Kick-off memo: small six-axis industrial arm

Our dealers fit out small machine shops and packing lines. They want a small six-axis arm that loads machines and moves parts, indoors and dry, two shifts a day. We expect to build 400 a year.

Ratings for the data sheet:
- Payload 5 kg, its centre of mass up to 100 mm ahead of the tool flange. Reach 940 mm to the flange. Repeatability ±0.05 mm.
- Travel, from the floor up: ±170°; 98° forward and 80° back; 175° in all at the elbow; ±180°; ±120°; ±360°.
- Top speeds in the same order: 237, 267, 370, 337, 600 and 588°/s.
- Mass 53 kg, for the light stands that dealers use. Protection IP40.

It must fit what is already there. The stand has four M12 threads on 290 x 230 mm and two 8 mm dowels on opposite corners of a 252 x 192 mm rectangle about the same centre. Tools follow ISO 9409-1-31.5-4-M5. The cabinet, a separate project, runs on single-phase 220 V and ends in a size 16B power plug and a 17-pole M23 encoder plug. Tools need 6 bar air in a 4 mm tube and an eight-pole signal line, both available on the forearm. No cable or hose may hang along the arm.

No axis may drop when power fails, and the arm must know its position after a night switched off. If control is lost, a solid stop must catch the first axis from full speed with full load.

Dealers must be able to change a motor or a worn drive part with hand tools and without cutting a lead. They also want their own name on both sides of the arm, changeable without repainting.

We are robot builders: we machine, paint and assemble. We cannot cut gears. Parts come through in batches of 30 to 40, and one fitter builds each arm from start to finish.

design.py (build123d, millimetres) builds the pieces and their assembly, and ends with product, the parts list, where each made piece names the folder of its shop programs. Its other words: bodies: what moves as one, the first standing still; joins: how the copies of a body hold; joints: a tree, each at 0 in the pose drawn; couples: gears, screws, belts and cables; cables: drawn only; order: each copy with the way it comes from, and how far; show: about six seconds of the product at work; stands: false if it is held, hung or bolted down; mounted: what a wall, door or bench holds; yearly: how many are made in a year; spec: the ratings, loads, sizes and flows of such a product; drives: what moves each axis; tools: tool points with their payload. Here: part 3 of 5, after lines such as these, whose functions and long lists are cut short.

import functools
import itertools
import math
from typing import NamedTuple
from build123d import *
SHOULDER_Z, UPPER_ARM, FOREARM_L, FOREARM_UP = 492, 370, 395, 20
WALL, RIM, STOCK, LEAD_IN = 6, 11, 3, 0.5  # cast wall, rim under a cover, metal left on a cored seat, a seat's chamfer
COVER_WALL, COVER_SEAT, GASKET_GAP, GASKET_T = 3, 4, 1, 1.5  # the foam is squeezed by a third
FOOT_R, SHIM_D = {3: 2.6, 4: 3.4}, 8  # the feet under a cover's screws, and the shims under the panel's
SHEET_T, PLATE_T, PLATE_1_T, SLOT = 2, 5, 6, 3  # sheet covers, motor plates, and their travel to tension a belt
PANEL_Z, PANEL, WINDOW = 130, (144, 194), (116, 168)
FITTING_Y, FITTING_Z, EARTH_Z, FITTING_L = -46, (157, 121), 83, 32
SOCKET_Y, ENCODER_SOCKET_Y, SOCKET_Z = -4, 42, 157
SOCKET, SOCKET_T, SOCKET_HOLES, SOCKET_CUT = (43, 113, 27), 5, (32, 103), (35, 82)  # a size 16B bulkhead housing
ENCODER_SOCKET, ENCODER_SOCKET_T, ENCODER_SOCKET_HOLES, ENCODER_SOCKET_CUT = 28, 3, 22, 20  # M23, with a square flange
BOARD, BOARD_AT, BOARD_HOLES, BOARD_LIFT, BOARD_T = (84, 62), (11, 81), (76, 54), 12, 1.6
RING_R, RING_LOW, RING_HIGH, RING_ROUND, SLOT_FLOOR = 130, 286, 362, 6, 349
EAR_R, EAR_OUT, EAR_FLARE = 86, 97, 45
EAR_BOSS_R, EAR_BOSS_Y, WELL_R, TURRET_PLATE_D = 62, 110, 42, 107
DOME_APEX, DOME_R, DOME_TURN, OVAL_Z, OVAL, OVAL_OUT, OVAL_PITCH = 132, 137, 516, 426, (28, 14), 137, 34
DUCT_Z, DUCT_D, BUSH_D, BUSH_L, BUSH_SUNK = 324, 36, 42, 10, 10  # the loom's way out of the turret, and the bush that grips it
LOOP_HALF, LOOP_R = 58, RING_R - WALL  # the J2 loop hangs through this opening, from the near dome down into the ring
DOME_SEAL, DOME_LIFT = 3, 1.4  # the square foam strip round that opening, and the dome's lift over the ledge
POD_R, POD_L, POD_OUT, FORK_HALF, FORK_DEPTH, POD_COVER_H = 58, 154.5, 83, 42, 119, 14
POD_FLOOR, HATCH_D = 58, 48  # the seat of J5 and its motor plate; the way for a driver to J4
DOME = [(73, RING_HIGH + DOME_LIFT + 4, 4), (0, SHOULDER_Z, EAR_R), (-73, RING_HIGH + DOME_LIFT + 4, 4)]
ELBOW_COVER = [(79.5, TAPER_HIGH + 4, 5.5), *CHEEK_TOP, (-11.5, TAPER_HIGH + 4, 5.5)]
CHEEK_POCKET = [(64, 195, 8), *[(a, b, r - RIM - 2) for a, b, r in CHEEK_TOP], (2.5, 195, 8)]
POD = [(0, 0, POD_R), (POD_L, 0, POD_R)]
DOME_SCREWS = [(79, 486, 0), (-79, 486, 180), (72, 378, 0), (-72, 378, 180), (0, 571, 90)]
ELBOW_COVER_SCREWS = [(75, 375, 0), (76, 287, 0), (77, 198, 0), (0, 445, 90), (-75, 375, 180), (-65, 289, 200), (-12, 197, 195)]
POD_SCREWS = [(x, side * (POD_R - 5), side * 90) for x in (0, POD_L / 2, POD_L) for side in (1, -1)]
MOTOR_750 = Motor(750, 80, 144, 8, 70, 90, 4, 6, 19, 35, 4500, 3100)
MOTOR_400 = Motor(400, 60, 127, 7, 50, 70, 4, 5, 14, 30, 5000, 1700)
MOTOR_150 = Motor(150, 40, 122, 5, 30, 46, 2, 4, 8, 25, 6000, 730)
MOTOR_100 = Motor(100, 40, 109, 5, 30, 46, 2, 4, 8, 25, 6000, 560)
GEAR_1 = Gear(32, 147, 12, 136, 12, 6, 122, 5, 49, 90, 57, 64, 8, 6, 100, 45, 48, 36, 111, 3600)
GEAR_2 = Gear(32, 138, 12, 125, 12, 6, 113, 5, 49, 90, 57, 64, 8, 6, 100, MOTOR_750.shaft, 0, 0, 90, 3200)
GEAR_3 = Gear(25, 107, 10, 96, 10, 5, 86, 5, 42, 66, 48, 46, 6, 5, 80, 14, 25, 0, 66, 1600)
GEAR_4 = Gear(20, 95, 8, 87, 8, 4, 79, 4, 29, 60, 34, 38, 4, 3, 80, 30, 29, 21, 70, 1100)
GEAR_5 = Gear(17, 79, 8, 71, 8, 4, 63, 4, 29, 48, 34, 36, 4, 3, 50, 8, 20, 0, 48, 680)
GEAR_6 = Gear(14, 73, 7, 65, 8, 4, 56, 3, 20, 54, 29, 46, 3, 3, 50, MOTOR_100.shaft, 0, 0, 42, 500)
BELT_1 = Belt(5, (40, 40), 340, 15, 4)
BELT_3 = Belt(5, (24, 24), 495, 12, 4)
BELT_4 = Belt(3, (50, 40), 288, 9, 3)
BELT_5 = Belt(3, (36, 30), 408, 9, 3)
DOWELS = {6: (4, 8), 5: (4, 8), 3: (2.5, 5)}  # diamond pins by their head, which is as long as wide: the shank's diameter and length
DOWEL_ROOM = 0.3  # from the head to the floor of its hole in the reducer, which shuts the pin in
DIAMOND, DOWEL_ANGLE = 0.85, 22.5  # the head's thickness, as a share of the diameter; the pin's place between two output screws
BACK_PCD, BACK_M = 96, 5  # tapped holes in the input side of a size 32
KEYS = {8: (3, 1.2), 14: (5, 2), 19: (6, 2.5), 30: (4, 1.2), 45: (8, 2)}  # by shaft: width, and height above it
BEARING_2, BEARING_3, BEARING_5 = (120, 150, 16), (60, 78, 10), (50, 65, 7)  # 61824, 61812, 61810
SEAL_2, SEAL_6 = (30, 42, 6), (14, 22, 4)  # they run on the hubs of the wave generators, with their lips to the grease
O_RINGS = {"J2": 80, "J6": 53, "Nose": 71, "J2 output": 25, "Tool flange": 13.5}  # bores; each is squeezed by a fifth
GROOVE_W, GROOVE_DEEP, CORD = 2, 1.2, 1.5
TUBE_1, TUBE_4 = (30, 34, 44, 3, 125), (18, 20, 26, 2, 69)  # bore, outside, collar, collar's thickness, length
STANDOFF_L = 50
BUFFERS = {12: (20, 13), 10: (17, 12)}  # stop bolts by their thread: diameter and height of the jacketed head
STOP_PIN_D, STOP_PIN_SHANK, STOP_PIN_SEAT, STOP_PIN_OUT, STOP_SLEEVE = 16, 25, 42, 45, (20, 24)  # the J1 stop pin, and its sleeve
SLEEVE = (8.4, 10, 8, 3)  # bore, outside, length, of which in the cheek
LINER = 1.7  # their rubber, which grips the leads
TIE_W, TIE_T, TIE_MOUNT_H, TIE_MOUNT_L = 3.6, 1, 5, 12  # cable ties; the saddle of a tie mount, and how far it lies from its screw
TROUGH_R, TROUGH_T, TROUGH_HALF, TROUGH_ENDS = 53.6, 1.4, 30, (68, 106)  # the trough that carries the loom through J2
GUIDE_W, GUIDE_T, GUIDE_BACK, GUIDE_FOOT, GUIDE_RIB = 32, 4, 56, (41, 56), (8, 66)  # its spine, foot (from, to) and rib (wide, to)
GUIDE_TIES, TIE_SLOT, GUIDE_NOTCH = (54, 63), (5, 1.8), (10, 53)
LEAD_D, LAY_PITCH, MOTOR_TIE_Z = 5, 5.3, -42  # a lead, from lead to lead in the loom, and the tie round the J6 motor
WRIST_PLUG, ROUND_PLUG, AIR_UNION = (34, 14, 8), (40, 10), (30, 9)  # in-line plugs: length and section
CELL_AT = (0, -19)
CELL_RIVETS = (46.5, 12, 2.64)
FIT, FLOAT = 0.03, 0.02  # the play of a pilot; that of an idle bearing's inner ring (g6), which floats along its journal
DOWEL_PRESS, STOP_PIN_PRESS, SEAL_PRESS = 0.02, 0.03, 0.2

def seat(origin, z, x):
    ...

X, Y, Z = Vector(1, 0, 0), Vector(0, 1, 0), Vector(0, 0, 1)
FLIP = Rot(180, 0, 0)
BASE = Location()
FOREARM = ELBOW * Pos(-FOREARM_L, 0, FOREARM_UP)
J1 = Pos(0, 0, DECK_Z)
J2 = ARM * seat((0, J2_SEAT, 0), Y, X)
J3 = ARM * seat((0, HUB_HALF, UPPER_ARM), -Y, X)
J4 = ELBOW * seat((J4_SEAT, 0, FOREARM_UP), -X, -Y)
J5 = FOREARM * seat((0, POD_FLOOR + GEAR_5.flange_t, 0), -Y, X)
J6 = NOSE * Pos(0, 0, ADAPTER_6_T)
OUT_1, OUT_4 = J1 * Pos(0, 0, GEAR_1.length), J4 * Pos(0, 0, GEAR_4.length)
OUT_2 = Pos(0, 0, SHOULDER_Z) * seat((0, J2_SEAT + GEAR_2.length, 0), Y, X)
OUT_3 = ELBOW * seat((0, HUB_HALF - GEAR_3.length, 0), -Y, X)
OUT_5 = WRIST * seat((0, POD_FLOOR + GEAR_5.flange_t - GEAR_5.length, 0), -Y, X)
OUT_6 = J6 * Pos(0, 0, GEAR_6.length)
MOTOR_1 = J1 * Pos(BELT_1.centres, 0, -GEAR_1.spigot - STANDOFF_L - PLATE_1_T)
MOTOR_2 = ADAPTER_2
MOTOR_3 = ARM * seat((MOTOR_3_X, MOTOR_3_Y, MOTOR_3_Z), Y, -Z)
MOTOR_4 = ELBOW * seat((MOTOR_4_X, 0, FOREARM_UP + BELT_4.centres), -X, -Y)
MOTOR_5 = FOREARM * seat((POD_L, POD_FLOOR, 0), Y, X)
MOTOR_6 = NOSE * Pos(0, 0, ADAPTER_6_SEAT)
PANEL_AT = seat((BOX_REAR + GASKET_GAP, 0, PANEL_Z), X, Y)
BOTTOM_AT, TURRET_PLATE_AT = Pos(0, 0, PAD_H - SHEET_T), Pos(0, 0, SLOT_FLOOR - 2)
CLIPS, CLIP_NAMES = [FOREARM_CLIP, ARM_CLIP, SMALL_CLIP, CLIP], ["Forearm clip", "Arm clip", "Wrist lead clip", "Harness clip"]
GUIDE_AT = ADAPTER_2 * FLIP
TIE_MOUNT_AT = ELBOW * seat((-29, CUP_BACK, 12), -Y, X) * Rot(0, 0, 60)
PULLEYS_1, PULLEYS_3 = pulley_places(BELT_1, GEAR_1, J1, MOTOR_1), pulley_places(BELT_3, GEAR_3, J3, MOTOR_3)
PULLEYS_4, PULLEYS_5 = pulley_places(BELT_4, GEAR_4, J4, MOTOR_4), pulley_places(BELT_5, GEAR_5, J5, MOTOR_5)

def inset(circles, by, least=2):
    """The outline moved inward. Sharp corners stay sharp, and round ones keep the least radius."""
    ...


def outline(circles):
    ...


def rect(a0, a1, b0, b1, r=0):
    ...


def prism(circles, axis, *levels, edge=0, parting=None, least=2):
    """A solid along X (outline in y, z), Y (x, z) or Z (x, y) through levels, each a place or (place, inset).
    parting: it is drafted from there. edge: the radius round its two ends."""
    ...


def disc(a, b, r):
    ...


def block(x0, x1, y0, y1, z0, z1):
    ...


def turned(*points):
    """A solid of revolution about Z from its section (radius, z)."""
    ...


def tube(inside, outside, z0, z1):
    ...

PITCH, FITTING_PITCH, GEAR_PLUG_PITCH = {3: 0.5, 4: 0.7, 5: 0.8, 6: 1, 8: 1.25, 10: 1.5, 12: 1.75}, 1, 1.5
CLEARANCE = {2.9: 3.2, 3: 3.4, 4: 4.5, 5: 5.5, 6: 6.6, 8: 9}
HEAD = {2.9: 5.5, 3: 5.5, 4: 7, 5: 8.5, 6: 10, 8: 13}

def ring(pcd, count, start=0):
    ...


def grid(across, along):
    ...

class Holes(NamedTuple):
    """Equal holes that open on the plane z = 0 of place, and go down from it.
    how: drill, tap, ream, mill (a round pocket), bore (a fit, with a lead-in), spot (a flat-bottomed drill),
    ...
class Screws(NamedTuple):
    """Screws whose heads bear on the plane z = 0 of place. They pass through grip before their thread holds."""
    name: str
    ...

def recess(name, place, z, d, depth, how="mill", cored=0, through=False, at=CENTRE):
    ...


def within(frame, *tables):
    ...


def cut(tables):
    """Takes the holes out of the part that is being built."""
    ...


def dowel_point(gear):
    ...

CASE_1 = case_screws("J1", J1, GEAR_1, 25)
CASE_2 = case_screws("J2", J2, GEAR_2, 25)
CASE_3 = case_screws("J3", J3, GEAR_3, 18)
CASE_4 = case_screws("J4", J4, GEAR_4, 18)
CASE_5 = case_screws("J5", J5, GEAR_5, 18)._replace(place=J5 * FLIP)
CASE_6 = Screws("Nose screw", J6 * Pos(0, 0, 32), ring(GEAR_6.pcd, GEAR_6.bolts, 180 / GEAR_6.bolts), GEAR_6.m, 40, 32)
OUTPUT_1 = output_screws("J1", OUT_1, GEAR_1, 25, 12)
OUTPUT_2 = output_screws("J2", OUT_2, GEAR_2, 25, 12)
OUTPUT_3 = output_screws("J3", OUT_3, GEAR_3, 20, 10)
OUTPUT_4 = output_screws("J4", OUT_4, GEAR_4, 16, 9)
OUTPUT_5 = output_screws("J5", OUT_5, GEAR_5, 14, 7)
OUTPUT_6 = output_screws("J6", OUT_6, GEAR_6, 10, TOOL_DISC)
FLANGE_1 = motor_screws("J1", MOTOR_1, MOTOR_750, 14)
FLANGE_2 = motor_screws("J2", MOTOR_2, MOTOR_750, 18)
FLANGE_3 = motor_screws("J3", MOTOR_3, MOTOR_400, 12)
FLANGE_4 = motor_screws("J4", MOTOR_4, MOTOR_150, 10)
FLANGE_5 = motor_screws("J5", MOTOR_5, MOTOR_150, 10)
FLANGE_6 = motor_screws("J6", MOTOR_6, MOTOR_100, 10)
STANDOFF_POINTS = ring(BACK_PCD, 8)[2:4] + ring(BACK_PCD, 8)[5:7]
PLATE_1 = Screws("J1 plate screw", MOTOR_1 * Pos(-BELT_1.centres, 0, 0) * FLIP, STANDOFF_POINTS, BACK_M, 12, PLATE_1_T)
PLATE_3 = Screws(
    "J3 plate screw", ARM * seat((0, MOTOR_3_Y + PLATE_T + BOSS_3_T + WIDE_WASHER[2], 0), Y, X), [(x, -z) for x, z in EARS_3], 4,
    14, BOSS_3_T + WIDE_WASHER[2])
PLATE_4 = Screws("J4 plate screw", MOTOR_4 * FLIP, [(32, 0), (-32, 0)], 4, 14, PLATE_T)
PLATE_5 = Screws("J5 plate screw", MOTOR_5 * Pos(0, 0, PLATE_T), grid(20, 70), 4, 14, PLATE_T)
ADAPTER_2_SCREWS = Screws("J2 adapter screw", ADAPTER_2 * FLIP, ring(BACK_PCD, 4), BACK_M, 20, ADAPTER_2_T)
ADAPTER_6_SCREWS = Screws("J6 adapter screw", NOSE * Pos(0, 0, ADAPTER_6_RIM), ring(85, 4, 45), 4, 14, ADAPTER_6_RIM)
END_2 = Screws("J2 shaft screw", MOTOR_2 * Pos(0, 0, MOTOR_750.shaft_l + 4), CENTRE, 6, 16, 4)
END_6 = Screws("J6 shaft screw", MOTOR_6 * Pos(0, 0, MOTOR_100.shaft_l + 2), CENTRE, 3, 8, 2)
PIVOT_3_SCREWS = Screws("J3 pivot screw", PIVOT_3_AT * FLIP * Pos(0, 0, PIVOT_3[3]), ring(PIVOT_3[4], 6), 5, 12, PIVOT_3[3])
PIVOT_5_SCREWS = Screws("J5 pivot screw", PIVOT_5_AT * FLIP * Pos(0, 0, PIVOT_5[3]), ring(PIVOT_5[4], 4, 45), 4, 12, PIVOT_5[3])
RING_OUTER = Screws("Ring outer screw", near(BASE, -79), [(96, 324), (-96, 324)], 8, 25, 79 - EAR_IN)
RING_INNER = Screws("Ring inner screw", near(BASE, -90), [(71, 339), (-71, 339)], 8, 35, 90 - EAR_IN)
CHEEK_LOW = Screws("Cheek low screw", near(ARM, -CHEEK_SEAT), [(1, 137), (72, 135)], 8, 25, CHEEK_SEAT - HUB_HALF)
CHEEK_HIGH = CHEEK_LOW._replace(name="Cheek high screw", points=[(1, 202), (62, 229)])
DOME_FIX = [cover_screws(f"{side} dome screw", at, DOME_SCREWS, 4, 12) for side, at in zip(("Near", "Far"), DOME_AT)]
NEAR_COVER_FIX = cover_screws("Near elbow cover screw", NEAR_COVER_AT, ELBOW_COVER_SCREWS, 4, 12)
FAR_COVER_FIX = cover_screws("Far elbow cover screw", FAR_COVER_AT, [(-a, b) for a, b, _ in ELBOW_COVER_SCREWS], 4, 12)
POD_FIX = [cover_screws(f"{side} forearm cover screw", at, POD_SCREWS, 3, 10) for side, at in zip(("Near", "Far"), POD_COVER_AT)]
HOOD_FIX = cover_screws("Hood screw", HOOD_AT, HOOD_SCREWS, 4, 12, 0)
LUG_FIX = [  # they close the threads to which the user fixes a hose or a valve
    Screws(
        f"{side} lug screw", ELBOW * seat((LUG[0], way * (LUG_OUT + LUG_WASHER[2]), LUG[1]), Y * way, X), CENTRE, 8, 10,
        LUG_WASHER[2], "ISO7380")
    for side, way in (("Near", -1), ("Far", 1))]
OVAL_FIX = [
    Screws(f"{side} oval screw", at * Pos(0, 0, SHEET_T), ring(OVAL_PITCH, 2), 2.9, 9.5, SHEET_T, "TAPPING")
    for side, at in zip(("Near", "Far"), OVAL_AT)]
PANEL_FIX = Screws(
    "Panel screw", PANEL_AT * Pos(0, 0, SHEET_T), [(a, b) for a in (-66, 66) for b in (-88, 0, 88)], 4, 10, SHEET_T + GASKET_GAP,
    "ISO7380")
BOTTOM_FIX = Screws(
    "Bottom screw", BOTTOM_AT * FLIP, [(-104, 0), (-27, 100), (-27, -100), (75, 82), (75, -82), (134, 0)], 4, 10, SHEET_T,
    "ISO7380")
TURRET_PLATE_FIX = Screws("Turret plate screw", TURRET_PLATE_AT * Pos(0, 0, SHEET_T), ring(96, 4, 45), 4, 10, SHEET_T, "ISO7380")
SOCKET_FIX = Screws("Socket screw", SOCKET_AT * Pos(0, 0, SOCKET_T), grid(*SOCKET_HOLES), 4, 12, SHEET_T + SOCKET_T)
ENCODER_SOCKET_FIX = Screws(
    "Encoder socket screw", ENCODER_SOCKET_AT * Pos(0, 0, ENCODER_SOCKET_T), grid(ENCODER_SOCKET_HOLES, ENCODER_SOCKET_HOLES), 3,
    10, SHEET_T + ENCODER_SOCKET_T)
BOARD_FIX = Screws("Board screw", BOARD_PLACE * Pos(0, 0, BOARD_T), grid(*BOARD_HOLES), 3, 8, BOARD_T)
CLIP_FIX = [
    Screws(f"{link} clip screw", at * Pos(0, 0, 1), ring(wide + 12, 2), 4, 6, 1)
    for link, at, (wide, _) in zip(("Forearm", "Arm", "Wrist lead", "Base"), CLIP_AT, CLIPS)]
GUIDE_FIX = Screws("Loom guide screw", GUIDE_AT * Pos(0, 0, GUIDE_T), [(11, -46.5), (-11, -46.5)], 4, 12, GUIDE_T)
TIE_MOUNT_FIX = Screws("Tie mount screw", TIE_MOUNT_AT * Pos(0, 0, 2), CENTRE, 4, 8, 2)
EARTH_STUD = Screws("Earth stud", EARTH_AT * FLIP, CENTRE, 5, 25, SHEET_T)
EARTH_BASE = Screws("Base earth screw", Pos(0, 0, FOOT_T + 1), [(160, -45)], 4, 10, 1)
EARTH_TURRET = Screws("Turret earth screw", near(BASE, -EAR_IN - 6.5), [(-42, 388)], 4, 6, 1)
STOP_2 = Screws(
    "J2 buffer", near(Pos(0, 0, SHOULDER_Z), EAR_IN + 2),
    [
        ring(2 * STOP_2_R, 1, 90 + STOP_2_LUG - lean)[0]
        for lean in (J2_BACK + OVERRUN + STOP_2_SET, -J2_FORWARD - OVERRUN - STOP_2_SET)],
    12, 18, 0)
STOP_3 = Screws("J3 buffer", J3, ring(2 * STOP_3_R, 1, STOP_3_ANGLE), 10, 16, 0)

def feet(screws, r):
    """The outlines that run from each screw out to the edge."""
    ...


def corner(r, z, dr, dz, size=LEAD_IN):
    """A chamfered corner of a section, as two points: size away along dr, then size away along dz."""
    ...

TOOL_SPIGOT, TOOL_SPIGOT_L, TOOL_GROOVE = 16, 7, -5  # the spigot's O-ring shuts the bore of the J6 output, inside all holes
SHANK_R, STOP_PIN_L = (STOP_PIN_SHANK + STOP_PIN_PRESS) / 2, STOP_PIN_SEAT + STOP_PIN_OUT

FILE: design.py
# ======== Flat pieces, each with its underside on z = 0, but for the oval plates


def flat_piece(circles, thickness, windows=(), holes=()):
    with BuildPart() as piece:
        with BuildSketch():
            add(Face(outline(circles)))
            for window in windows:
                add(Face(outline(window)), mode=Mode.SUBTRACT)
        extrude(amount=thickness)
        cut(holes)
    return piece.part


def points_in(screws, frame):
    return [(p.X, p.Y) for p in screws.clear().within(frame).mouths]


def screw_holes(screws, frame):
    return [disc(a, b, CLEARANCE[screws.m] / 2) for a, b in points_in(screws, frame)]


def slots(screws, frame, angle):
    (a, b), r = ring(SLOT, 1, angle)[0], CLEARANCE[screws.m] / 2
    return [[(x - a, y - b, r), (x + a, y + b, r)] for x, y in points_in(screws, frame)]


def plate_holes(screws, frame, motor, t=PLATE_T):
    """The motor's pilot is bored and its screw holes are tapped after the plate is cut."""
    return [recess("motor pilot", BASE, t, motor.spigot, t, "mill", motor.spigot - 1, True),
            recess("motor screw", BASE, t, screws.m, t, "tap", through=True, at=points_in(screws, frame))]


PLATE_1_HOLES, PLATE_3_HOLES = plate_holes(FLANGE_1, MOTOR_1, MOTOR_750, PLATE_1_T), plate_holes(FLANGE_3, MOTOR_3, MOTOR_400)
PLATE_4_HOLES, PLATE_5_HOLES = plate_holes(FLANGE_4, MOTOR_4, MOTOR_150), plate_holes(FLANGE_5, MOTOR_5, MOTOR_150)
PLATE_1_HOLES.append(recess("clip screw", BASE, PLATE_1_T, 4, PLATE_1_T, "tap", through=True, at=points_in(CLIP_FIX[3], MOTOR_1)))
PLATE_3_HOLES += within(MOTOR_3, PLATE_3.tapped(PLATE_T))


def make_j1_motor_plate():
    back = -BELT_1.centres
    shape = [
        (33, -33, 9), (33, 33, 9), (back, 48, 10), (back - 34, 34, 10), (back - 34, -34, 10),
        (*points_in(CLIP_FIX[3], MOTOR_1)[1], 7)]
    return flat_piece(shape, PLATE_1_T, [disc(back, 0, TUBE_1[1] / 2 + 4), *slots(PLATE_1, MOTOR_1, 0)], PLATE_1_HOLES)


CROTCH_CORNER_R = 4.8


def make_j3_motor_plate():
    ears = points_in(PLATE_3, MOTOR_3)
    # the corner under the crotch is rounded close about its screw, and leaves the motor room to slide
    corner = (*ring(MOTOR_400.pcd, MOTOR_400.bolts, 45)[1], CROTCH_CORNER_R)
    shape = [(-23.7, -23.7, 7.5), (23.7, -23.7, 7.5), (*ears[1], 7.5), (*ears[0], 7.5), (*ears[2], 7), (2, 37, -6), corner]
    return flat_piece(shape, PLATE_T, holes=PLATE_3_HOLES)


def make_j4_motor_plate():
    return flat_piece(
        [(32, -1.5, 7), (32, 1.5, 7), (17, 17, 5), (-17, 17, 5), (-32, 1.5, 7), (-32, -1.5, 7), (-17, -17, 5), (17, -17, 5)],
        PLATE_T, slots(PLATE_4, MOTOR_4, 90), PLATE_4_HOLES)


def make_j5_motor_plate():
    return flat_piece(
        [(17, -17, 6), (17, 17, 6), (11, 35, 7), (-11, 35, 7), (-17, 17, 6), (-17, -17, 6), (-11, -35, 7), (11, -35, 7)], PLATE_T,
        slots(PLATE_5, MOTOR_5, 0), PLATE_5_HOLES)


STANDOFF_D = 4.2


def make_rear_panel():
    z, (wide, long) = SOCKET_Z - PANEL_Z, SOCKET_CUT
    windows = [
        rect(SOCKET_Y - wide / 2, SOCKET_Y + wide / 2, z - long / 2, z + long / 2, 3),
        disc(ENCODER_SOCKET_Y, z, ENCODER_SOCKET_CUT / 2 + 0.2)]
    windows += [disc(FITTING_Y, at - PANEL_Z, 6.1) for at in FITTING_Z] + [
        disc(a, b, STANDOFF_D / 2) for a, b in points_in(BOARD_FIX, PANEL_AT)]
    windows += [
        hole for screws in (PANEL_FIX, SOCKET_FIX, ENCODER_SOCKET_FIX, EARTH_STUD) for hole in screw_holes(screws, PANEL_AT)]
    return flat_piece(rect(-PANEL[0] / 2, PANEL[0] / 2, -PANEL[1] / 2, PANEL[1] / 2, 5), SHEET_T, windows)


def make_bottom_plate():
    return flat_piece(
        [(126, -30, 16), (126, 30, 16), (72, 76, 13), (0, 0, 111), (72, -76, 13)], SHEET_T, screw_holes(BOTTOM_FIX, BOTTOM_AT))


def make_turret_plate():
    return flat_piece(disc(0, 0, TURRET_PLATE_D / 2), SHEET_T, screw_holes(TURRET_PLATE_FIX, TURRET_PLATE_AT))


def make_oval_plate():
    with BuildPart() as plate:
        with BuildSketch():
            Ellipse(*OVAL)
            with Locations(*OVAL_FIX[0].points):
                Circle(CLEARANCE[2.9] / 2, mode=Mode.SUBTRACT)
        extrude(amount=SHEET_T)
    return plate.part


def gasket(outside, inside, screws, r, gaps=()):
    """A frame of foam. At each screw its outer edge is notched for a foot or shim of radius r."""
    with BuildPart() as piece:
        with BuildSketch():
            add(Face(outline(outside)))
            add(Face(outline(inside)), mode=Mode.SUBTRACT)
            for notch in [*feet(screws, r + 0.2), *gaps]:
                add(Face(outline(notch)), mode=Mode.SUBTRACT)
        extrude(amount=GASKET_T)
    return piece.part


def make_dome_gasket():
    return gasket(
        inset(DOME, 0.5), [(56, RING_HIGH + 14, 8), (0, SHOULDER_Z, EAR_R - RIM - 3), (-56, RING_HIGH + 14, 8)], DOME_SCREWS,
        FOOT_R[4], [rect(-LOOP_HALF, LOOP_HALF, RING_HIGH - 10, RING_HIGH + 30)])


def make_elbow_gasket():
    return gasket(inset(ELBOW_COVER, 2), inset(CHEEK_POCKET, 2), ELBOW_COVER_SCREWS, FOOT_R[4])


def make_forearm_gasket():
    return gasket(POD, inset(POD, RIM), POD_SCREWS, FOOT_R[3])


def make_panel_gasket():
    notches_at = [(a, b, 0 if a > 0 else 180) for a, b in PANEL_FIX.points]
    return gasket(
        rect(-PANEL[0] / 2, PANEL[0] / 2, -PANEL[1] / 2, PANEL[1] / 2, 5),
        rect(-WINDOW[0] / 2, WINDOW[0] / 2, -WINDOW[1] / 2, WINDOW[1] / 2, 6), notches_at, SHIM_D / 2)


def make_encoder_board():
    rivets = [disc(CELL_AT[0] + a, CELL_AT[1] + b, CELL_RIVETS[2] / 2) for a, b in grid(*CELL_RIVETS[:2])[1::2]]
    return flat_piece(
        rect(-BOARD[0] / 2, BOARD[0] / 2, -BOARD[1] / 2, BOARD[1] / 2), BOARD_T,
        [disc(a, b, 1.6) for a, b in BOARD_FIX.points] + rivets)


# ======== Printed piece


def make_j2_loom_guide():
    """It turns with the upper arm. The loom is tied to its spine deep in the hub, and from there lies loose in its trough,
    which keeps it off the bore of the shoulder cheek and lets it bend over a long way."""
    (start, end), (rib_w, rib_out), half = TROUGH_ENDS, GUIDE_RIB, GUIDE_W / 2
    with BuildPart() as guide:
        # the trough, with its edges rounded
        add(tube(2 * TROUGH_R, 2 * (TROUGH_R + TROUGH_T), start, end))
        fillet(guide.edges().group_by(Axis.Z)[-1], 0.6)
        add(prism(rect(-TROUGH_HALF, TROUGH_HALF, start - 10, end + 1, 8), Y, -rib_out, 0), mode=Mode.INTERSECT)
        # the spine, and its rib with a tunnel for each tie
        add(block(-half, half, -GUIDE_BACK, GUIDE_T - GUIDE_BACK, GUIDE_T / 2, start + GUIDE_T))
        with BuildSketch(Plane.YZ):
            Polygon(
                (-GUIDE_BACK, GUIDE_T / 2), (-GUIDE_BACK, start + GUIDE_T), (-rib_out, start - GUIDE_T), (-rib_out, 3 * GUIDE_T),
                align=None)
        extrude(amount=rib_w / 2, both=True)
        add([
            block(-half, half, -GUIDE_BACK - TIE_SLOT[1], -GUIDE_BACK, z - TIE_SLOT[0] / 2, z + TIE_SLOT[0] / 2)
            for z in GUIDE_TIES], mode=Mode.SUBTRACT)
        # the foot, which bears on the adapter alone, with a notch round the adapter's screw
        add(block(-half, half, -GUIDE_BACK - 1, -GUIDE_FOOT[0], 0, GUIDE_T) & prism(disc(0, 0, GUIDE_FOOT[1]), Z, 0, GUIDE_T))
        add(prism(rect(-GUIDE_NOTCH[0] / 2, GUIDE_NOTCH[0] / 2, -GUIDE_NOTCH[1], 0, 4), Z, 0, 6), mode=Mode.SUBTRACT)
        cut(within(GUIDE_AT, GUIDE_FIX.clear()))
    return guide.part


# ======== Bought parts, to their outside sizes


def key(shaft, z0, z1, play=0):
    wide, high = KEYS[shaft]
    return block(shaft / 2 - 1.5, shaft / 2 + high + play, -wide / 2 - play / 4, wide / 2 + play / 4, z0, z1)


def motor_lengths(motor):
    """Where stator and brake end, and the radius of the rotor."""
    return -round(0.6 * motor.length), -round(0.83 * motor.length), round(0.26 * motor.frame)


def motor_section(motor, z0, z1):
    """The square body, with a channel for a screw along each corner."""
    half, r = motor.frame / 2, HEAD[motor.m] / 2 + 0.8
    channels = [prism([(a, b, r), (1.5 * a, 1.5 * b, r)], Z, z0 - 1, z1 + 1) for a, b in ring(motor.pcd, 4, 45)]
    return prism(rect(-half, half, -half, half), Z, z0, z1).cut(*channels)


def plug(motor, kind):
    """The middle of the power plug (0), on the brake, or of the encoder plug (1)."""
    stator, brake, _ = motor_lengths(motor)
    return Vector(motor.frame / 2 + 3.5, (6.5, -6.5)[kind], (stator - 10, brake - 9)[kind])


def plug_body(motor, kind):
    at = plug(motor, kind)
    return block(at.X - 9, at.X + 3.5, at.Y - 5.5, at.Y + 5.5, at.Z - 7, at.Z + 7)


@functools.cache
def make_stator(motor):
    half, (end, _, drum) = motor.frame / 2, motor_lengths(motor)
    with BuildPart() as stator:
        add(prism(rect(-half, half, -half, half, 0.12 * motor.frame), Z, -motor.flange_t, 0))
        add([
            motor_section(motor, end, -motor.flange_t),
            turned((0, 0), ((motor.spigot - FIT) / 2, 0), *corner((motor.spigot - FIT) / 2, 2.5, -1, -1)[::-1], (0, 2.5))])
        bore = motor.shaft / 2 + 0.03
        add(
            turned(
                (0, 3), (bore, 3), (bore, -12), (drum + 0.5, -12), (drum + 0.5, end + 8), (bore, end + 8), (bore, end - 1),
                (0, end - 1)),
            mode=Mode.SUBTRACT)
        cut([Holes("flange", BASE, ring(motor.pcd, motor.bolts, 45), CLEARANCE[motor.m], motor.flange_t)])
    return stator.part


def rotor_thread(motor):
    m = {19: 6, 14: 5, 8: 3}[motor.shaft]
    return recess("shaft end", BASE, motor.shaft_l, m, 2.5 * m, "tap", through=True)


@functools.cache
def make_rotor(motor):
    """Shaft with its key, magnet drum, brake disc and encoder disc."""
    r, (end, brake, drum) = motor.shaft / 2, motor_lengths(motor)
    with BuildPart() as rotor:
        add(turned(
            (0, motor.shaft_l), *corner(r, motor.shaft_l, -1, -1), (r, -12.05), (drum, -12.05), (drum, end + 8.05),
            (r, end + 8.05), (r, end - 6), (drum + 3, end - 6), (drum + 3, end - 9), (r, end - 9), (r, brake - 4),
            (drum, brake - 4), (drum, brake - 6), (0, brake - 6)))
        add(key(motor.shaft, motor.shaft_l * 0.45, motor.shaft_l - 1))
        cut([rotor_thread(motor)])
    return rotor.part


@functools.cache
def make_brake(motor):
    r, (start, end, drum) = motor.shaft / 2 + 1, motor_lengths(motor)
    with BuildPart() as brake:
        add([motor_section(motor, end, start), plug_body(motor, 0)])
        add(
            turned(
                (0, start), (r, start), (r, start - 5.8), (drum + 4, start - 5.8), (drum + 4, start - 9.2), (r, start - 9.2),
                (r, end), (0, end)),
            mode=Mode.SUBTRACT)
    return brake.part


@functools.cache
def make_encoder(motor):
    _, start, drum = motor_lengths(motor)
    r = motor.pcd / 2 - HEAD[motor.m] / 2 - 1
    with BuildPart() as encoder:
        add([
            turned((0, start), (r, start), *corner(r, -motor.length, -1, 1, r / 5)[::-1], (0, -motor.length)),
            plug_body(motor, 1)])
        add(prism(disc(0, 0, drum + 2), Z, start - 8, start), mode=Mode.SUBTRACT)
    return encoder.part


def gear_lengths(gear):
    """Radius of the teeth, radius of the output's journal, height of the cup's bottom, and height and size of the crossed rollers."""
    bottom, roller = gear.barrel - max(round(0.3 * gear.size), 6) - (2 if gear.size > 14 else 0), gear.size / 10
    return round(1.27 * gear.size), gear.race / 2, bottom, bottom + roller + 0.6, roller


def case_threads(gear):
    return [
        recess("input side", FLIP, gear.spigot, BACK_M, 12, "tap", through=True, at=ring(BACK_PCD, 8))] if gear.size == 32 else []


def output_threads(gear):
    return recess("output", BASE, gear.length, gear.out_m, 1.8 * gear.out_m + 1, "tap", through=True, at=ring(gear.out_pcd, 8))


@functools.cache
def make_reducer(gear):
    """The case with the toothed ring."""
    (teeth, journal, bottom, race, roller), r = gear_lengths(gear), (gear.pilot - FIT) / 2
    back = [
        (gear.shaft / 2 + 0.03, -0.05), (gear.shaft / 2 + 0.03, -gear.spigot)] if gear.reach else [(teeth + 0.2, -gear.spigot)]
    bore = [
        (journal + 2.5, gear.barrel), (journal + 2.5, gear.barrel - 2), (journal + 0.3, gear.barrel - 2),
        (journal + 0.3, race + roller - 0.3), (journal + roller, race), (journal + 0.3, race - roller + 0.3)]
    with BuildPart() as case:
        add(turned(
            *corner(r, -gear.spigot, -1, 1), (r, 0), (gear.flange / 2, 0), (gear.flange / 2, gear.flange_t), (r, gear.flange_t),
            *corner(r, gear.barrel, -1, -1)[::-1], *bore, (journal + 0.3, gear.flange_t + 3), (teeth + 0.2, gear.flange_t + 3),
            (teeth + 0.2, -0.05), *back))
        cut([
            recess(
                "flange", BASE, gear.flange_t, CLEARANCE[gear.m], gear.flange_t, "drill",
                at=ring(gear.pcd, gear.bolts, 180 / gear.bolts)),
            *case_threads(gear)])
    return case.part


@functools.cache
def make_flexspline(gear):
    """The flexible cup with the output hub."""
    (teeth, journal, bottom, race, roller), r = gear_lengths(gear), (gear.out_d - FIT) / 2
    bore = gear.hollow / 2 if gear.hollow else 0 if gear.reach else TOOL_SPIGOT / 2
    neck = [(journal - FIT / 2, gear.barrel + 0.5), (r, gear.barrel + 0.5)] if gear.out_d != gear.race else []
    with BuildPart() as cup:
        add(turned(
            (teeth - 1, 1), (teeth, 1), (teeth, bottom), (journal - FIT / 2, bottom), (journal - FIT / 2, race - roller),
            (journal - roller - FIT / 2, race), (journal - FIT / 2, race + roller), *neck, *corner(r, gear.length, -1, -1)[::-1],
            *(corner(bore, gear.length, 1, -1) if not gear.reach else [(bore, gear.length)]), (bore, bottom + 1),
            (teeth - 1, bottom + 1)))
        cut([
            output_threads(gear),
            recess("dowel", BASE, gear.length, gear.dowel, gear.dowel + DOWEL_ROOM, "drill", at=dowel_point(gear))])
    return cup.part


@functools.cache
def make_wave_generator(gear):
    teeth, r, top = gear_lengths(gear)[0], gear.shaft / 2, gear.flange_t + 2
    cam = [(r + 4, 0), (r + 4, 2), (teeth - 1.05, 2), (teeth - 1.05, top), (r + 4, top)]
    with BuildPart() as generator:
        if gear.reach:
            end = gear_lengths(gear)[2] if gear.hollow else top + 2
            add(turned(
                (gear.hollow / 2, -gear.reach), *corner(r, -gear.reach, -1, 1), (r, 0), *cam, (r + 4, end),
                (gear.hollow / 2, end)))
            add(key(gear.shaft, 1 - gear.reach, 12 - gear.reach))
        else:
            place, motor_at, screw, seal = (J2, MOTOR_2, END_2, SEAL_2) if gear == GEAR_2 else (J6, MOTOR_6, END_6, SEAL_6)
            face, start = ((place.inverse() * at).position.Z for at in (screw.place, motor_at * Pos(0, 0, 3)))
            hub, hole = seal[0] / 2, CLEARANCE[screw.m] / 2
            add(turned(
                (r, start), *corner(hub, start, -1, 1), (hub, 2), *cam[2:], (r + 4, face), (hole, face), (hole, face - screw.grip),
                (r, face - screw.grip)))
            add(key(gear.shaft, start - 1, face - screw.grip, 0.1), mode=Mode.SUBTRACT)
    return generator.part


@functools.cache
def make_output_bearing(gear):
    _, journal, _, race, roller = gear_lengths(gear)
    return turned((journal + roller, race), (journal, race + roller), (journal - roller + 0.02, race), (journal, race - roller))


@functools.cache
def make_output_seal(gear):
    journal = gear_lengths(gear)[1]
    return lip_seal(2 * journal - FIT, 2 * journal + 5, 2).moved(Pos(0, 0, gear.barrel - 2))


def lip_seal(shaft, outside, wide):
    """Its lip is drawn as moulded, smaller than the shaft."""
    r, half = shaft / 2, (outside - shaft) / 4
    return turned(
        (r - 0.35, 0), (r + half / 2, 0), (r + half, wide / 2), (r + 1.5 * half, wide / 2), (r + 1.5 * half, 0), (outside / 2, 0),
        (outside / 2, wide), (r + half / 2, wide))


def make_shaft_seal(shaft, outside, wide):
    """With its closed back on z = 0, toward the motor."""
    return lip_seal(shaft, outside + SEAL_PRESS, wide).mirror(Plane.XY.offset(wide / 2))


def set_screw_place(belt, k, shaft):
    return seat((shaft / 2 + KEYS[shaft][1] + belt.set_screw, 0, belt.wide(k) / 2), X, Z)


def set_screw_hole(belt, k, shaft):
    return recess(
        "set screw", seat((0, 0, belt.wide(k) / 2), X, Z), belt.tip_r(k), belt.set_screw, belt.tip_r(k) - shaft / 2, "tap",
        through=True)


@functools.cache
def make_pulley(belt, k, shaft):
    tip_r, groove_r, wide = belt.tip_r(k), 0.31 * belt.pitch, belt.wide(k)
    with BuildPart() as pulley:
        with BuildSketch():
            Circle(tip_r)
            with PolarLocations(tip_r - 0.35 * groove_r, belt.teeth[k]):
                Circle(groove_r, mode=Mode.SUBTRACT)
        extrude(amount=wide)
        if k == 0:
            add([prism(disc(0, 0, tip_r + 2), Z, z, z + 1.2) for z in (0, wide - 1.2)])
        add([prism(disc(0, 0, shaft / 2 + 0.005), Z, -1, wide + 1), key(shaft, -1, wide + 1, 0.1)], mode=Mode.SUBTRACT)
        cut([set_screw_hole(belt, k, shaft)])
    return pulley.part


def make_belt(belt):
    """Its back, from the reducer's pulley along +x."""
    loop = [(0, 0, belt.tip_r(0)), (belt.centres, 0, belt.tip_r(1))]
    return flat_piece(inset(loop, -0.36 * belt.pitch), belt.width, [loop])


def belt_place(belt, pulleys):
    start, end = (place * Pos(0, 0, belt.wide(k) / 2) for k, place in enumerate(pulleys))
    return seat(start.position, start.z_axis.direction, end.position - start.position) * Pos(0, 0, -belt.width / 2)


def make_bearing_ring(bearing, inner):
    bore, outside, wide = bearing
    mid, ball = (bore + outside) / 4, (outside - bore) / 8
    race = [(0, 0), (0, wide / 2 - ball), (ball, wide / 2), (0, wide / 2 + ball), (0, wide)]
    if inner:
        return turned((bore / 2, wide), (bore / 2, 0), *[(mid + r - 0.03, z) for r, z in race])
    return turned((outside / 2, wide), (outside / 2, 0), *[(mid + r, z) for r, z in race])


@functools.cache
def make_screw(standard, m, length):
    with BuildPart() as screw:
        shank = [(0, -length), *corner(m / 2, -length, -1, 1, 0.12 * m), (m / 2, 0)]
        if standard == "ISO4762":
            high, head = m, [(HEAD[m] / 2, 0), (HEAD[m] / 2, 0.9 * m), (0.45 * HEAD[m], m)]
        elif standard == "ISO7380":
            high, head = 0.55 * m, [(0.95 * m, 0), (0.95 * m, 0.08 * m), (0.86 * m, 0.22 * m), (0.39 * m, 0.55 * m)]
        elif standard == "TAPPING":
            high = 2.4
            head = [(HEAD[m] / 2, 0), (HEAD[m] / 2, 1.4), (1.8, 2.4)]
            shank = [(0, -length), (0.3, -length), (m / 2, 2.3 - length), (m / 2, 0)]
        else:
            high, head = 0, []
        add(turned(*shank, *head, (0, high)))
        with BuildSketch(Plane.XY.offset(high)):
            RegularPolygon(0.39 * m if standard == "ISO4762" else 0.26 * m, 6, major_radius=False)
        extrude(amount=-0.55 * m if standard == "ISO4762" else -0.35 * m, mode=Mode.SUBTRACT)
    return screw.part


def hexagon(across, z0, z1):
    return prism([(a, b, 0) for a, b in ring(across / math.cos(math.pi / 6), 6, 30)], Z, z0, z1)


def make_nut(m, across, high):
    return hexagon(across, 0, high) - prism(disc(0, 0, m / 2), Z, -1, high + 1)

def make_dowel(d):
    """A diamond pin: a round shank above z = 0, and below it a head that is cut away to two lands, which look along y."""
    (shank, length), r, thick = DOWELS[d], (d - FLOAT) / 2, DIAMOND * d / 2
    long = thick / math.tan(math.radians(30))
    with BuildPart() as dowel:
        add(turned((0, -d), *corner(r, -d, -1, 1), (r, 0), (0, 0)))
        with BuildSketch():
            Polygon((thick, 0), (0, long), (-thick, 0), (0, -long), align=None)
        extrude(amount=-d, mode=Mode.INTERSECT)
        add(turned((0, 0), (shank / 2, 0), *corner(shank / 2, length, -1, -1, shank / 10)[::-1], (0, length)))
    return dowel.part


def dowel_copy(place, gear):
    """Its lands lie along the bolt circle: it clocks the link, and leaves the centring to the pilot."""
    return place * Rot(0, 0, DOWEL_ANGLE) * Pos(gear.out_pcd / 2, 0, 0) * make_dowel(gear.dowel)


def make_buffer(m, stud):
    d, high = BUFFERS[m]
    bolt = turned((0, -stud), (m / 2, -stud), (m / 2, 0), (d / 2, 0), *corner(d / 2, high, -1, -1, 1)[::-1], (0, high))
    return bolt - hexagon(6, high - 6, high + 1)


def make_stop_sleeve():
    """Its bore is drawn as made, smaller than the pin."""
    return tube(STOP_PIN_D - 0.4, STOP_SLEEVE[0], 1 - STOP_PIN_L, 1 - STOP_PIN_L + STOP_SLEEVE[1])


def make_gear_plug():
    plug = turned((0, -11), (6, -11), (6, 0), (8.5, 0), *corner(8.5, 3, -1, -1)[::-1], (0, 3))
    return plug - hexagon(6, -4, 4)


def make_standoff():
    """Hexagon spacer, with its stud below z = 0."""
    with BuildPart() as standoff:
        add([hexagon(10, 0, STANDOFF_L), prism(disc(0, 0, BACK_M / 2), Z, -8, 0)])
        cut([recess("thread", BASE, STANDOFF_L, BACK_M, 12, "tap", through=True)])
    return standoff.part


def make_socket():
    """Bulkhead housing with its insert, which reaches through the panel, and a locking lever at each end."""
    wide, long, high = SOCKET
    with BuildPart() as socket:
        add([
            prism(rect(-wide / 2, wide / 2, -long / 2, long / 2, 4), Z, 0, SOCKET_T),
            prism(rect(-20, 20, -46.5, 46.5, 5), Z, SOCKET_T, high), block(-16.5, 16.5, -40, 40, -14, 0)])
        with BuildSketch(Plane.XY.offset(9)):
            RectangleRounded(56, long + 10, 6)
            RectangleRounded(48, long + 2, 2, mode=Mode.SUBTRACT)
            Rectangle(60, 40, mode=Mode.SUBTRACT)
        extrude(amount=10)
        add([prism(disc(y, 14, 4), X, -26, 26) for y in (-26, 26)])
        add(prism(rect(-17, 17, -43.5, 43.5, 3), Z, high - 8, high), mode=Mode.SUBTRACT)
        cut([
            Holes("flange", FLIP, grid(*SOCKET_HOLES), CLEARANCE[4], SOCKET_T),
            recess(
                "contacts", BASE, high - 8, 2.5, 8, "drill",
                at=[(6 * a - 9, 6.5 * (b - 4.5)) for a in range(4) for b in range(10)])])
    return socket.part


def make_encoder_socket():
    """Round socket with a square flange, a thread for the plug's ring, and a key inside."""
    half, r = ENCODER_SOCKET / 2, ENCODER_SOCKET_CUT / 2
    with BuildPart() as socket:
        add([
            prism(rect(-half, half, -half, half, 3), Z, 0, ENCODER_SOCKET_T),
            turned((0, -14), (r, -14), (r, 10), (11.5, 10), (11.5, 21), (r, 21), (r, 9), (0, 9)),
            tube(2 * r - 1, 2 * r, 0, 21), block(-1, 1, r - 2, r, 9, 19)])
        cut([
            Holes("flange", FLIP, ENCODER_SOCKET_FIX.points, CLEARANCE[3], ENCODER_SOCKET_T),
            recess("contacts", BASE, 9, 1.2, 6, "drill", at=ring(13, 11) + ring(7, 6))])
    return socket.part


def make_fitting(bore, length):
    """Bulkhead air coupling or round socket, with an M12 x 1 thread below z = 0."""
    with BuildPart() as fitting:
        add([
            hexagon(14, 0, 6),
            turned(
                (0, -10), (6, -10), (6, 6), (5, 6), (5, length - 12), (6.5, length - 12), (6.5, length - 1), (5.5, length),
                (0, length))])
        add(prism(disc(0, 0, bore / 2), Z, -10 if bore < 7 else length - 9, length), mode=Mode.SUBTRACT)
    return fitting.part


def make_blanking_plug():
    r = HATCH_D / 2
    ribs = [point for z in (-1.5, -4) for point in ((r - 0.3, z), (r + 0.4, z), (r - 0.3, z - 2))]
    return turned((0, 1.5), (r + 2, 1.5), (r + 2, 0.1), (r - 0.3, 0.1), *ribs, (r - 0.3, -7), (r - 2, -7), (r - 2, 0), (0, 0))


def make_clip(wide, high):
    """Saddle clip of 1 mm strip."""
    with BuildPart() as clip:
        add([
            block(-wide / 2 - 11, wide / 2 + 11, -4, 4, 0, 1),
            prism(rect(-wide / 2 - 1, wide / 2 + 1, -9, high + 1, 3), Y, -4, 4) & block(-50, 50, -5, 5, 0, 50)])
        add(prism(rect(-wide / 2, wide / 2, -9, high, 2), Y, -5, 5), mode=Mode.SUBTRACT)
        cut([recess("feet", BASE, 1, CLEARANCE[4], 1, "drill", at=ring(wide + 12, 2))])
    return clip.part


def loom_ring(wide, high, wall, long, r):
    """A band along y round a bundle that is so wide and high, and lies on z = 0."""
    hole = rect(-wide / 2, wide / 2, 0, high, r)
    return prism(inset(hole, -wall), Y, -long / 2, long / 2) - prism(hole, Y, -long, long)


def make_liner(wide, high):
    """The rubber sleeve in a saddle clip. Its hole is a few tenths smaller than the leads that it grips."""
    return loom_ring(wide - 2 * LINER, high - 2 * LINER, LINER, 8, 1).moved(Pos(0, 0, LINER))


def make_tie(wide, high):
    """A cable tie, drawn tight, with its head at the side."""
    return loom_ring(wide, high, TIE_T, TIE_W, 0.1) + block(wide / 2 + 0.5, wide / 2 + 4, -2.5, 2.5, 3, 8)


def make_tie_mount():
    """A lug for the screw, and a saddle with a tunnel for the tie."""
    with BuildPart() as mount:
        add([
            prism([(0, 0, 4.5), (-TIE_MOUNT_L, 0, 4.5)], Z, 0, TIE_MOUNT_FIX.grip),
            block(-TIE_MOUNT_L - 5, 5 - TIE_MOUNT_L, -4.8, 4.8, 0, TIE_MOUNT_H)])
        add(block(-TIE_MOUNT_L - 2, 2 - TIE_MOUNT_L, -6, 6, 1.8, 3.2), mode=Mode.SUBTRACT)
        cut(within(TIE_MOUNT_AT, TIE_MOUNT_FIX.clear()))
    return mount.part


def make_motor_tie():
    """A cable tie, drawn tight round the J6 motor and the two leads that lie on the side away from its plugs."""
    half, r = MOTOR_100.frame / 2, LEAD_D / 2 - 0.1
    flat = half - (HEAD[MOTOR_100.m] / 2 + 0.8) * math.sqrt(2)
    corners = [(-half, -flat), (-flat, -half), (flat, -half), (half, -flat), (half, flat), (flat, half), (-flat, half), (-half, flat)]
    hole = [(a, b, 0.05) for a, b in corners] + [(-half - r, way * LAY_PITCH / 2, r) for way in (1, -1)]
    with BuildPart() as tie:
        add([prism(inset(hole, -TIE_T), Z, -TIE_W / 2, TIE_W / 2), block(half + 0.5, half + 4, -2.5, 2.5, -2.5, 2.5)])
        add(prism(hole, Z, -TIE_W, TIE_W), mode=Mode.SUBTRACT)
    return tie.part


def make_loom_bush():
    """A smooth open bush that lines the hole in the forearm's end wall. The six leads turn and slide freely in it."""
    r, bore, seat_z = TUBE_4[0] / 2 + 1.05, TUBE_4[0] / 2 - 0.2, OUTPUT_4.grip
    return turned(
        (bore, 2.2), *corner(r, 2.2, -1, 1), (r, seat_z), (r + 3, seat_z), (r + 3, seat_z + 2), (bore + 1.5, seat_z + 2),
        (bore + 0.4, seat_z + 1), (bore, seat_z - 1))


def make_turret_bush():
    """A split rubber bush at the bottom of its seat. It grips the loom between the twist of J1 and the loop of J2."""
    r, top, low = (BUSH_D + 2 * SEAL_PRESS) / 2, -BUSH_SUNK, -BUSH_SUNK - BUSH_L
    wide, high = 3 * LAY_PITCH - 0.3, LAY_PITCH - 0.3
    with BuildPart() as bush:
        add(turned((0, low), *corner(r, low, -1, 1, 1), (r, top), (0, top)))
        add([
            prism(rect(-wide, wide, -high, high, 2.2), Z, low, top),
            prism(disc(-2 * LAY_PITCH, 1.2 * LAY_PITCH, 1.4), Z, low, top)], mode=Mode.SUBTRACT)
    return bush.part


def make_wrist_plug():
    """A keyed plug in its socket, at which the power lead of J6 parts. Earth and screen lie between its phases and the brake's pair."""
    long, wide, high = WRIST_PLUG
    with BuildPart() as pair:
        add([
            prism(rect(-wide / 2, wide / 2, -high / 2, high / 2, 2), X, -long / 2, long / 2),
            block(-6, 6, -2.5, 2.5, high / 2, high / 2 + 2)])
    return pair.part


def make_round_plug(long, d):
    """A round plug in its socket, or a union, along x."""
    half = [(0, long / 2), (d / 2 - 1.5, long / 2), (d / 2, long / 2 - 5), (d / 2, 0.5)]
    with BuildPart() as pair:
        with BuildSketch():
            Polygon(*[(x, r) for r, x in half], (0, d / 2 - 0.5), *[(-x, r) for r, x in half[::-1]], align=None)
        revolve(axis=Axis.X)
    return pair.part


def make_o_ring(bore):
    return Solid.make_torus(bore / 2 + CORD / 2, CORD / 2)


# ======== What goes where

DRIVES = {  # joint: its reducer and where that sits, its motor and where that sits, the link that carries both, the link on the output
    "J1": (GEAR_1, J1, MOTOR_750, MOTOR_1, "base", "turret"),
    "J2": (GEAR_2, J2, MOTOR_750, MOTOR_2, "upper arm", "turret"),
    "J3": (GEAR_3, J3, MOTOR_400, MOTOR_3, "upper arm", "elbow"),
    "J4": (GEAR_4, J4, MOTOR_150, MOTOR_4, "elbow", "forearm"),
    "J5": (GEAR_5, J5, MOTOR_150, MOTOR_5, "forearm", "wrist"),
    "J6": (GEAR_6, J6, MOTOR_100, MOTOR_6, "wrist", "flange")}
BELTS = {"J1": (BELT_1, PULLEYS_1), "J3": (BELT_3, PULLEYS_3), "J4": (BELT_4, PULLEYS_4), "J5": (BELT_5, PULLEYS_5)}
OUTPUTS = dict(zip(DRIVES, (OUT_1, OUT_2, OUT_3, OUT_4, OUT_5, OUT_6)))
SLEEVE_AT = [
    screws.place * Pos(*point, SLEEVE[3] - SLEEVE[2] - screws.grip) for screws in (RING_OUTER, CHEEK_LOW)
    for point in screws.points]
STANDOFF_AT = [J1 * Pos(*point, -GEAR_1.spigot) * FLIP for point in STANDOFF_POINTS]
HATCH_AT = FOREARM * seat((FORK_DEPTH, 0, 0), -X, Y)
GUIDE_TIE_AT = [GUIDE_AT * seat((0, -GUIDE_BACK, z), Y, X) for z in GUIDE_TIES]
ELBOW_TIE_AT = TIE_MOUNT_AT * Pos(-TIE_MOUNT_L, 0, 3.2) * Rot(0, 0, 90)
UNDER = Pos(0, 0, -(GASKET_GAP + GASKET_T) / 2)


def motors(size, maker):
    return [place * maker(motor) for _, _, motor, place, _, _ in DRIVES.values() if motor == size]


def pulley_copy(joint, k):
    (belt, places), (gear, _, motor, *_) = BELTS[joint], DRIVES[joint]
    return places[k] * make_pulley(belt, k, (gear.shaft, motor.shaft)[k])


def set_screws(joint):
    (belt, places), (gear, _, motor, *_) = BELTS[joint], DRIVES[joint]
    return [
        place * set_screw_place(belt, k, shaft) * make_screw("ISO4026", belt.set_screw, belt.set_screw)
        for k, (place, shaft) in enumerate(zip(places, (gear.shaft, motor.shaft)))]


def nuts(screws, across, high):
    return [screws.place * Pos(*point, -screws.grip) * FLIP * make_nut(screws.m, across, high) for point in screws.points]


def buffers(stops):
    return [stops.place * Pos(*point) * make_buffer(stops.m, stops.length) for point in stops.points]


# ---- The list of pieces
RED, BLACK, GREY, STEEL = "#d2101a paint", "black paint", "#77797b plastic", "steel"
A356, ALLOY = "aluminium A356", "aluminium 6061-T6"
MADE = {
    "Base": (A356, BLACK), "Turret": (A356, RED), "Shoulder cheek": (A356, RED), "Upper arm": (A356, RED),
    "Elbow cheek": (A356, RED), "Elbow housing": (A356, RED), "Forearm": (A356, RED), "Wrist body": (A356, RED),
    "Nose": (ALLOY, BLACK), "Tool flange": ("steel C45", "blackened steel"), "Shoulder dome": ("ABS", "black plastic"),
    "Oval plate": ("aluminium 5052-H32", "grey paint"),
    "Near elbow cover": ("ABS", GREY), "Far elbow cover": ("ABS", GREY), "Forearm cover": ("ABS", GREY),
    "Elbow hood": ("ABS", "#d2101a plastic"),
    **{f"{name} gasket": ("foam", "black rubber") for name in ("Dome", "Elbow", "Forearm", "Panel")},
    "Rear panel": ("steel DC01", BLACK), "Bottom plate": ("steel DC01", BLACK), "Turret plate": ("steel DC01", RED),
    "Encoder board": ("FR4", "green plastic"),
    **{f"{joint} motor plate": ("mild steel S235", "zinc steel") for joint in BELTS}, "J2 adapter": (ALLOY, "aluminium"),
    "J6 adapter": (ALLOY, "aluminium"),
    "J3 pivot": ("steel C45", "blackened steel"), "J5 pivot": ("steel C45", "blackened steel"),
    "J1 cable tube": ("acetal (POM)", "white plastic"), "J4 cable tube": (ALLOY, "aluminium"),
    "J2 loom guide": ("PA12", "white plastic"), "J1 stop pin": ("structural steel S355", "blackened steel")}
SCREWS = [
    CASE_1, CASE_2, CASE_3, CASE_4, CASE_5, CASE_6, OUTPUT_1, OUTPUT_2, OUTPUT_3, OUTPUT_4, OUTPUT_5, OUTPUT_6, FLANGE_1,
    FLANGE_2, FLANGE_3, FLANGE_4, FLANGE_5, FLANGE_6, PLATE_1, PLATE_3, PLATE_4, PLATE_5, ADAPTER_2_SCREWS, ADAPTER_6_SCREWS,
    END_2, END_6, PIVOT_3_SCREWS, PIVOT_5_SCREWS, RING_OUTER, RING_INNER, CHEEK_LOW, CHEEK_HIGH, *DOME_FIX, NEAR_COVER_FIX,
    FAR_COVER_FIX, *POD_FIX, HOOD_FIX, *OVAL_FIX, PANEL_FIX, BOTTOM_FIX, TURRET_PLATE_FIX, SOCKET_FIX, BOARD_FIX, EARTH_STUD,
    EARTH_BASE, EARTH_TURRET, *LUG_FIX, *CLIP_FIX, ENCODER_SOCKET_FIX, GUIDE_FIX, TIE_MOUNT_FIX]
MOTOR_PARTS = {
    "stator": (0.52, "black paint"), "rotor": (0.18, STEEL), "brake": (0.24, "aluminium"), "encoder": (0.06, "black plastic")}
GEAR_PARTS = {
    "reducer": (0.6, STEEL), "flexspline": (0.24, STEEL), "wave generator": (0.148, "blackened steel"),
    "output bearing": (0.01, "chrome"), "output seal": (0.002, "black rubber")}


def bought(name, finish, material, grams, threads=()):
    return {
        "bought": name, "finish": finish, "material": material, "grams": round(grams, 1),
        **({"threads": list(threads)} if threads else {})}


def stud(m, length, pitch=None):
    return [{"male": True, "d": m, "pitch": pitch or PITCH[m], "from": [0, 0, 0], "to": [0, 0, -length]}]


def all_pieces():
    pieces = {
        name: {"folder": name.lower().replace(" ", "_"), "material": material, "finish": finish}
        for name, (material, finish) in MADE.items()}
    pieces |= {s.name: {"bought": f"{s.standard} {'M' * (s.standard != 'TAPPING')}{s.m}x{s.length}"} for s in SCREWS}
    for screw in LUG_FIX:
        pieces[screw.name]["finish"] = "zinc steel"
    for motor in (MOTOR_750, MOTOR_400, MOTOR_150, MOTOR_100):
        name = (
            f"AC servo motor 220 V {motor.watts} W, 3000 rpm rated, {motor.top_rpm} rpm top, {motor.frame} frame, "
            "with 24 V brake and 17-bit absolute encoder")
        for part, (share, finish) in MOTOR_PARTS.items():
            pieces[f"Servo {motor.watts} W {part}"] = bought(
                name, finish, "steel", share * motor.grams, rotor_thread(motor).threads() * (part == "rotor"))
    for joint, (gear, _, motor, *_) in DRIVES.items():
        kind = "hollow shaft" if gear.hollow else "input shaft" if gear.reach else "keyed bore"
        name = f"strain wave reducer size {gear.size}, {gear.ratio}:1, {kind}, with crossed-roller bearing on {gear.race} mm"
        threads = {
            "reducer": [t for holes in case_threads(gear) for t in holes.threads()], "flexspline": output_threads(gear).threads()}
        for part, (share, finish) in GEAR_PARTS.items():
            pieces[f"{joint} {part}"] = bought(
                name, finish, "rubber NBR" if "seal" in part else "steel", share * gear.grams, threads.get(part, ()))
        shank, length = DOWELS[gear.dowel]
        pieces[f"{joint} dowel"] = bought(
            f"hardened diamond locating pin, head {gear.dowel} x {gear.dowel}, press-in shank {shank} x {length}", STEEL, "steel",
            0.006 * (shank ** 2 * length + gear.dowel ** 3 / 2))
    for joint, (belt, _) in BELTS.items():
        for k, part, shaft in ((0, "reducer", DRIVES[joint][0].shaft), (1, "motor", DRIVES[joint][2].shaft)):
            grams = math.pi * (belt.tip_r(k) ** 2 - shaft ** 2 / 4) * belt.wide(k) * 0.0027
            pieces[f"{joint} {part} pulley"] = bought(
                f"timing pulley HTD {belt.teeth[k]}-{belt.pitch}M-{belt.width}, keyed bore {shaft}", "aluminium", "aluminium",
                grams, set_screw_hole(belt, k, shaft).threads())
        pieces[f"{joint} set screw"] = {"bought": f"ISO4026 M{belt.set_screw}x{belt.set_screw}"}
        pieces[f"{joint} belt"] = bought(
            f"timing belt HTD {belt.length}-{belt.pitch}M-{belt.width}", "black rubber", "rubber CR",
            belt.length * belt.width * belt.pitch / 1300)
    for joint, number, sizes, grams in (
        ("J2", 61824, BEARING_2, 540), ("J3", 61812, BEARING_3, 110), ("J5", 61810, BEARING_5, 52)):
        for part in ("idle bearing", "idle inner ring"):
            pieces[f"{joint} {part}"] = bought(
                f"ball bearing {number}-2RS C3, {sizes[0]} x {sizes[1]} x {sizes[2]}", "chrome", "steel", grams / 2)
    for joint, seal in (("J2", SEAL_2), ("J6", SEAL_6)):
        pieces[f"{joint} shaft seal"] = bought(
            f"radial shaft seal {seal[0]} x {seal[1]} x {seal[2]}", "black rubber", "rubber NBR", seal[1] / 6)
    pieces |= {f"{name} O-ring": {"bought": f"ORING {bore}x{CORD}", "material": "rubber NBR"} for name, bore in O_RINGS.items()}
    for stops in (STOP_2, STOP_3):
        d, high = BUFFERS[stops.m]
        name = f"stop bolt M{stops.m} x {stops.length}, class 10.9, its head in a urethane jacket {d} x {high}"
        pieces[stops.name] = bought(name, "orange plastic", "steel", 0.2 * stops.m ** 2, stud(stops.m, stops.length))
    for clip, (wide, high) in zip(CLIP_NAMES, CLIPS):
        name = f"rubber-lined saddle clip {wide} x {high}"
        pieces[clip] = bought(name, "zinc steel", "steel", 0.063 * (wide + 2 * high + 22))
        pieces[f"{clip} liner"] = bought(name, "black rubber", "rubber EPDM", 0.03 * (wide + high))
    fitting = stud(12, 10, FITTING_PITCH)
    return pieces | {
        "J1 standoff": bought(
            f"hexagon spacer M5 x {STANDOFF_L}, male and female", "zinc steel", "steel", 32,
            stud(BACK_M, 8) + recess("", BASE, STANDOFF_L, BACK_M, 12, "tap").threads()),
        "Locating sleeve": bought("dowel sleeve 10 x 8.4 x 8", STEEL, "steel", 1.5),
        "Blanking plug": bought("ribbed blanking plug 48", "#d2101a plastic", "TPE", 5),
        "Socket": bought(
            "motor and brake inlet, heavy-duty EMC connector size 16B with two levers and a screen frame, 40 contacts and earth, "
            "500 V 16 A", "grey paint", "aluminium", 260),
        "Encoder socket": bought("encoder inlet, keyed screened flange socket M23, 17 poles, 60 V 7 A", "chrome", "brass", 45),
        "Encoder socket nut": {"bought": "ISO4032 M3"}, "Lug washer": {"bought": "ISO7089 M8", "finish": "zinc steel"},
        "Air coupling": bought("bulkhead air coupling for 4 mm tube, M12 x 1", "chrome", "brass", 26, fitting),
        "Tool socket": bought("round bulkhead socket M12, 8 poles, 30 V 2 A", "chrome", "brass", 22, fitting),
        "J2 screw plug": bought(
            "screw plug DIN 908 M12 x 1.5 with sealing face", "zinc steel", "steel", 12, stud(12, 11, GEAR_PLUG_PITCH)),
        "J2 plug ring": bought("sealing ring DIN 7603 A 12 x 16 x 1.5", "copper", "copper", 1.1),
        "J1 buffer": bought(
            f"urethane sleeve {STOP_PIN_D} x {STOP_SLEEVE[0]} x {STOP_SLEEVE[1]}, 90 Shore A", "orange plastic", "TPU", 3.5),
        "Dome seal": bought(f"self-adhesive foam strip {DOME_SEAL} x {DOME_SEAL}", "black rubber", "foam", 0.2),
        "Hood seal": bought("self-adhesive foam strip 3 x 3", "black rubber", "foam", 0.5),
        "J2 loom tie": bought("cable tie 3.6 x 140", "black plastic", "PA6", 0.5) | {"flexible": True},
        "Elbow loom tie": bought("cable tie 3.6 x 140", "black plastic", "PA6", 0.5) | {"flexible": True},
        "Tie mount": bought("screw-down cable tie mount M4", "black plastic", "PA6", 0.8),
        "J6 lead tie": bought("heat-stabilised cable tie 3.6 x 200", "black plastic", "PA6", 0.7) | {"flexible": True},
        "Loom bush": bought("open bush for a 20 mm hole, bore 17.6", "black plastic", "PA6", 1),
        "Turret bush": bought(f"split strain-relief bush for a {BUSH_D} mm hole", "black rubber", "rubber EPDM", 12),
        "Wrist plug": bought("keyed in-line power plug and socket, 8 poles at 3 mm pitch, 250 V 5 A", "black plastic", "PA6", 6),
        "Wrist encoder plug": bought("keyed round in-line plug and socket, screened, 6 poles, 30 V 2 A", "chrome", "brass", 12),
        "Tool plug": bought("keyed round in-line plug and socket, 8 poles, 30 V 2 A", "black plastic", "PA6", 5),
        "Air union": bought("push-in straight union for 4 mm tube", "blue plastic", "acetal (POM)", 4),
        "Fitting nut": {"bought": "ISO4035 M12x1"}, "Earth nut": {"bought": "ISO4032 M5"},
        "Earth washer": bought("toothed lock washer DIN 6798 A 5.3", "zinc steel", "steel", 0.25),
        "Earth terminal": bought("toothed ring terminal M4", "zinc steel", "brass", 0.4), "Socket nut": {"bought": "ISO4032 M4"},
        "Panel shim": bought(f"shim washer DIN 988 4 x {SHIM_D} x {GASKET_GAP}", STEEL, "steel", 0.3),
        "J3 plate washer": bought("hardened washer 4.3 x 12 x 2", "blackened steel", "steel", 1.5),
        "Forearm air coupling": bought("air coupling for 4 mm tube, short, M12 x 1", "chrome", "brass", 22, fitting),
        "Forearm tool socket": bought("round socket M12, short, with a pigtail, 8 poles, 30 V 2 A", "chrome", "brass", 19, fitting),
        "Board standoff": {"bought": f"STANDOFF M3x{BOARD_LIFT}"}}


# ---- Bodies, joins and couples
def copies(*items):
    """The names of copies: a name, (name, numbers), or a table of screws."""
    out = []
    for item in items:
        if isinstance(item, Screws):
            item = (item.name, range(1, len(item.points) + 1))
        out += [item if item[-2] == "-" else f"{item}-1"] if isinstance(item, str) else [f"{item[0]}-{k}" for k in item[1]]
    return out


def motor_part(joint, part):
    motor = DRIVES[joint][2]
    return f"Servo {motor.watts} W {part}-{[j for j, drive in DRIVES.items() if drive[2] == motor].index(joint) + 1}"


def fixed_drive(joint):
    """What stays with the link that carries a joint's motor."""
    belt = [f"{joint} belt", f"{joint} motor plate"] if joint in BELTS else [
        f"{joint} adapter", f"{joint} shaft seal", f"{joint} O-ring"]
    return [motor_part(joint, part) for part in ("stator", "brake", "encoder")] + [
        f"{joint} {part}" for part in ("reducer", "output bearing", "output seal")] + belt


def output(joint):
    return [f"{joint} flexspline", f"{joint} dowel"]
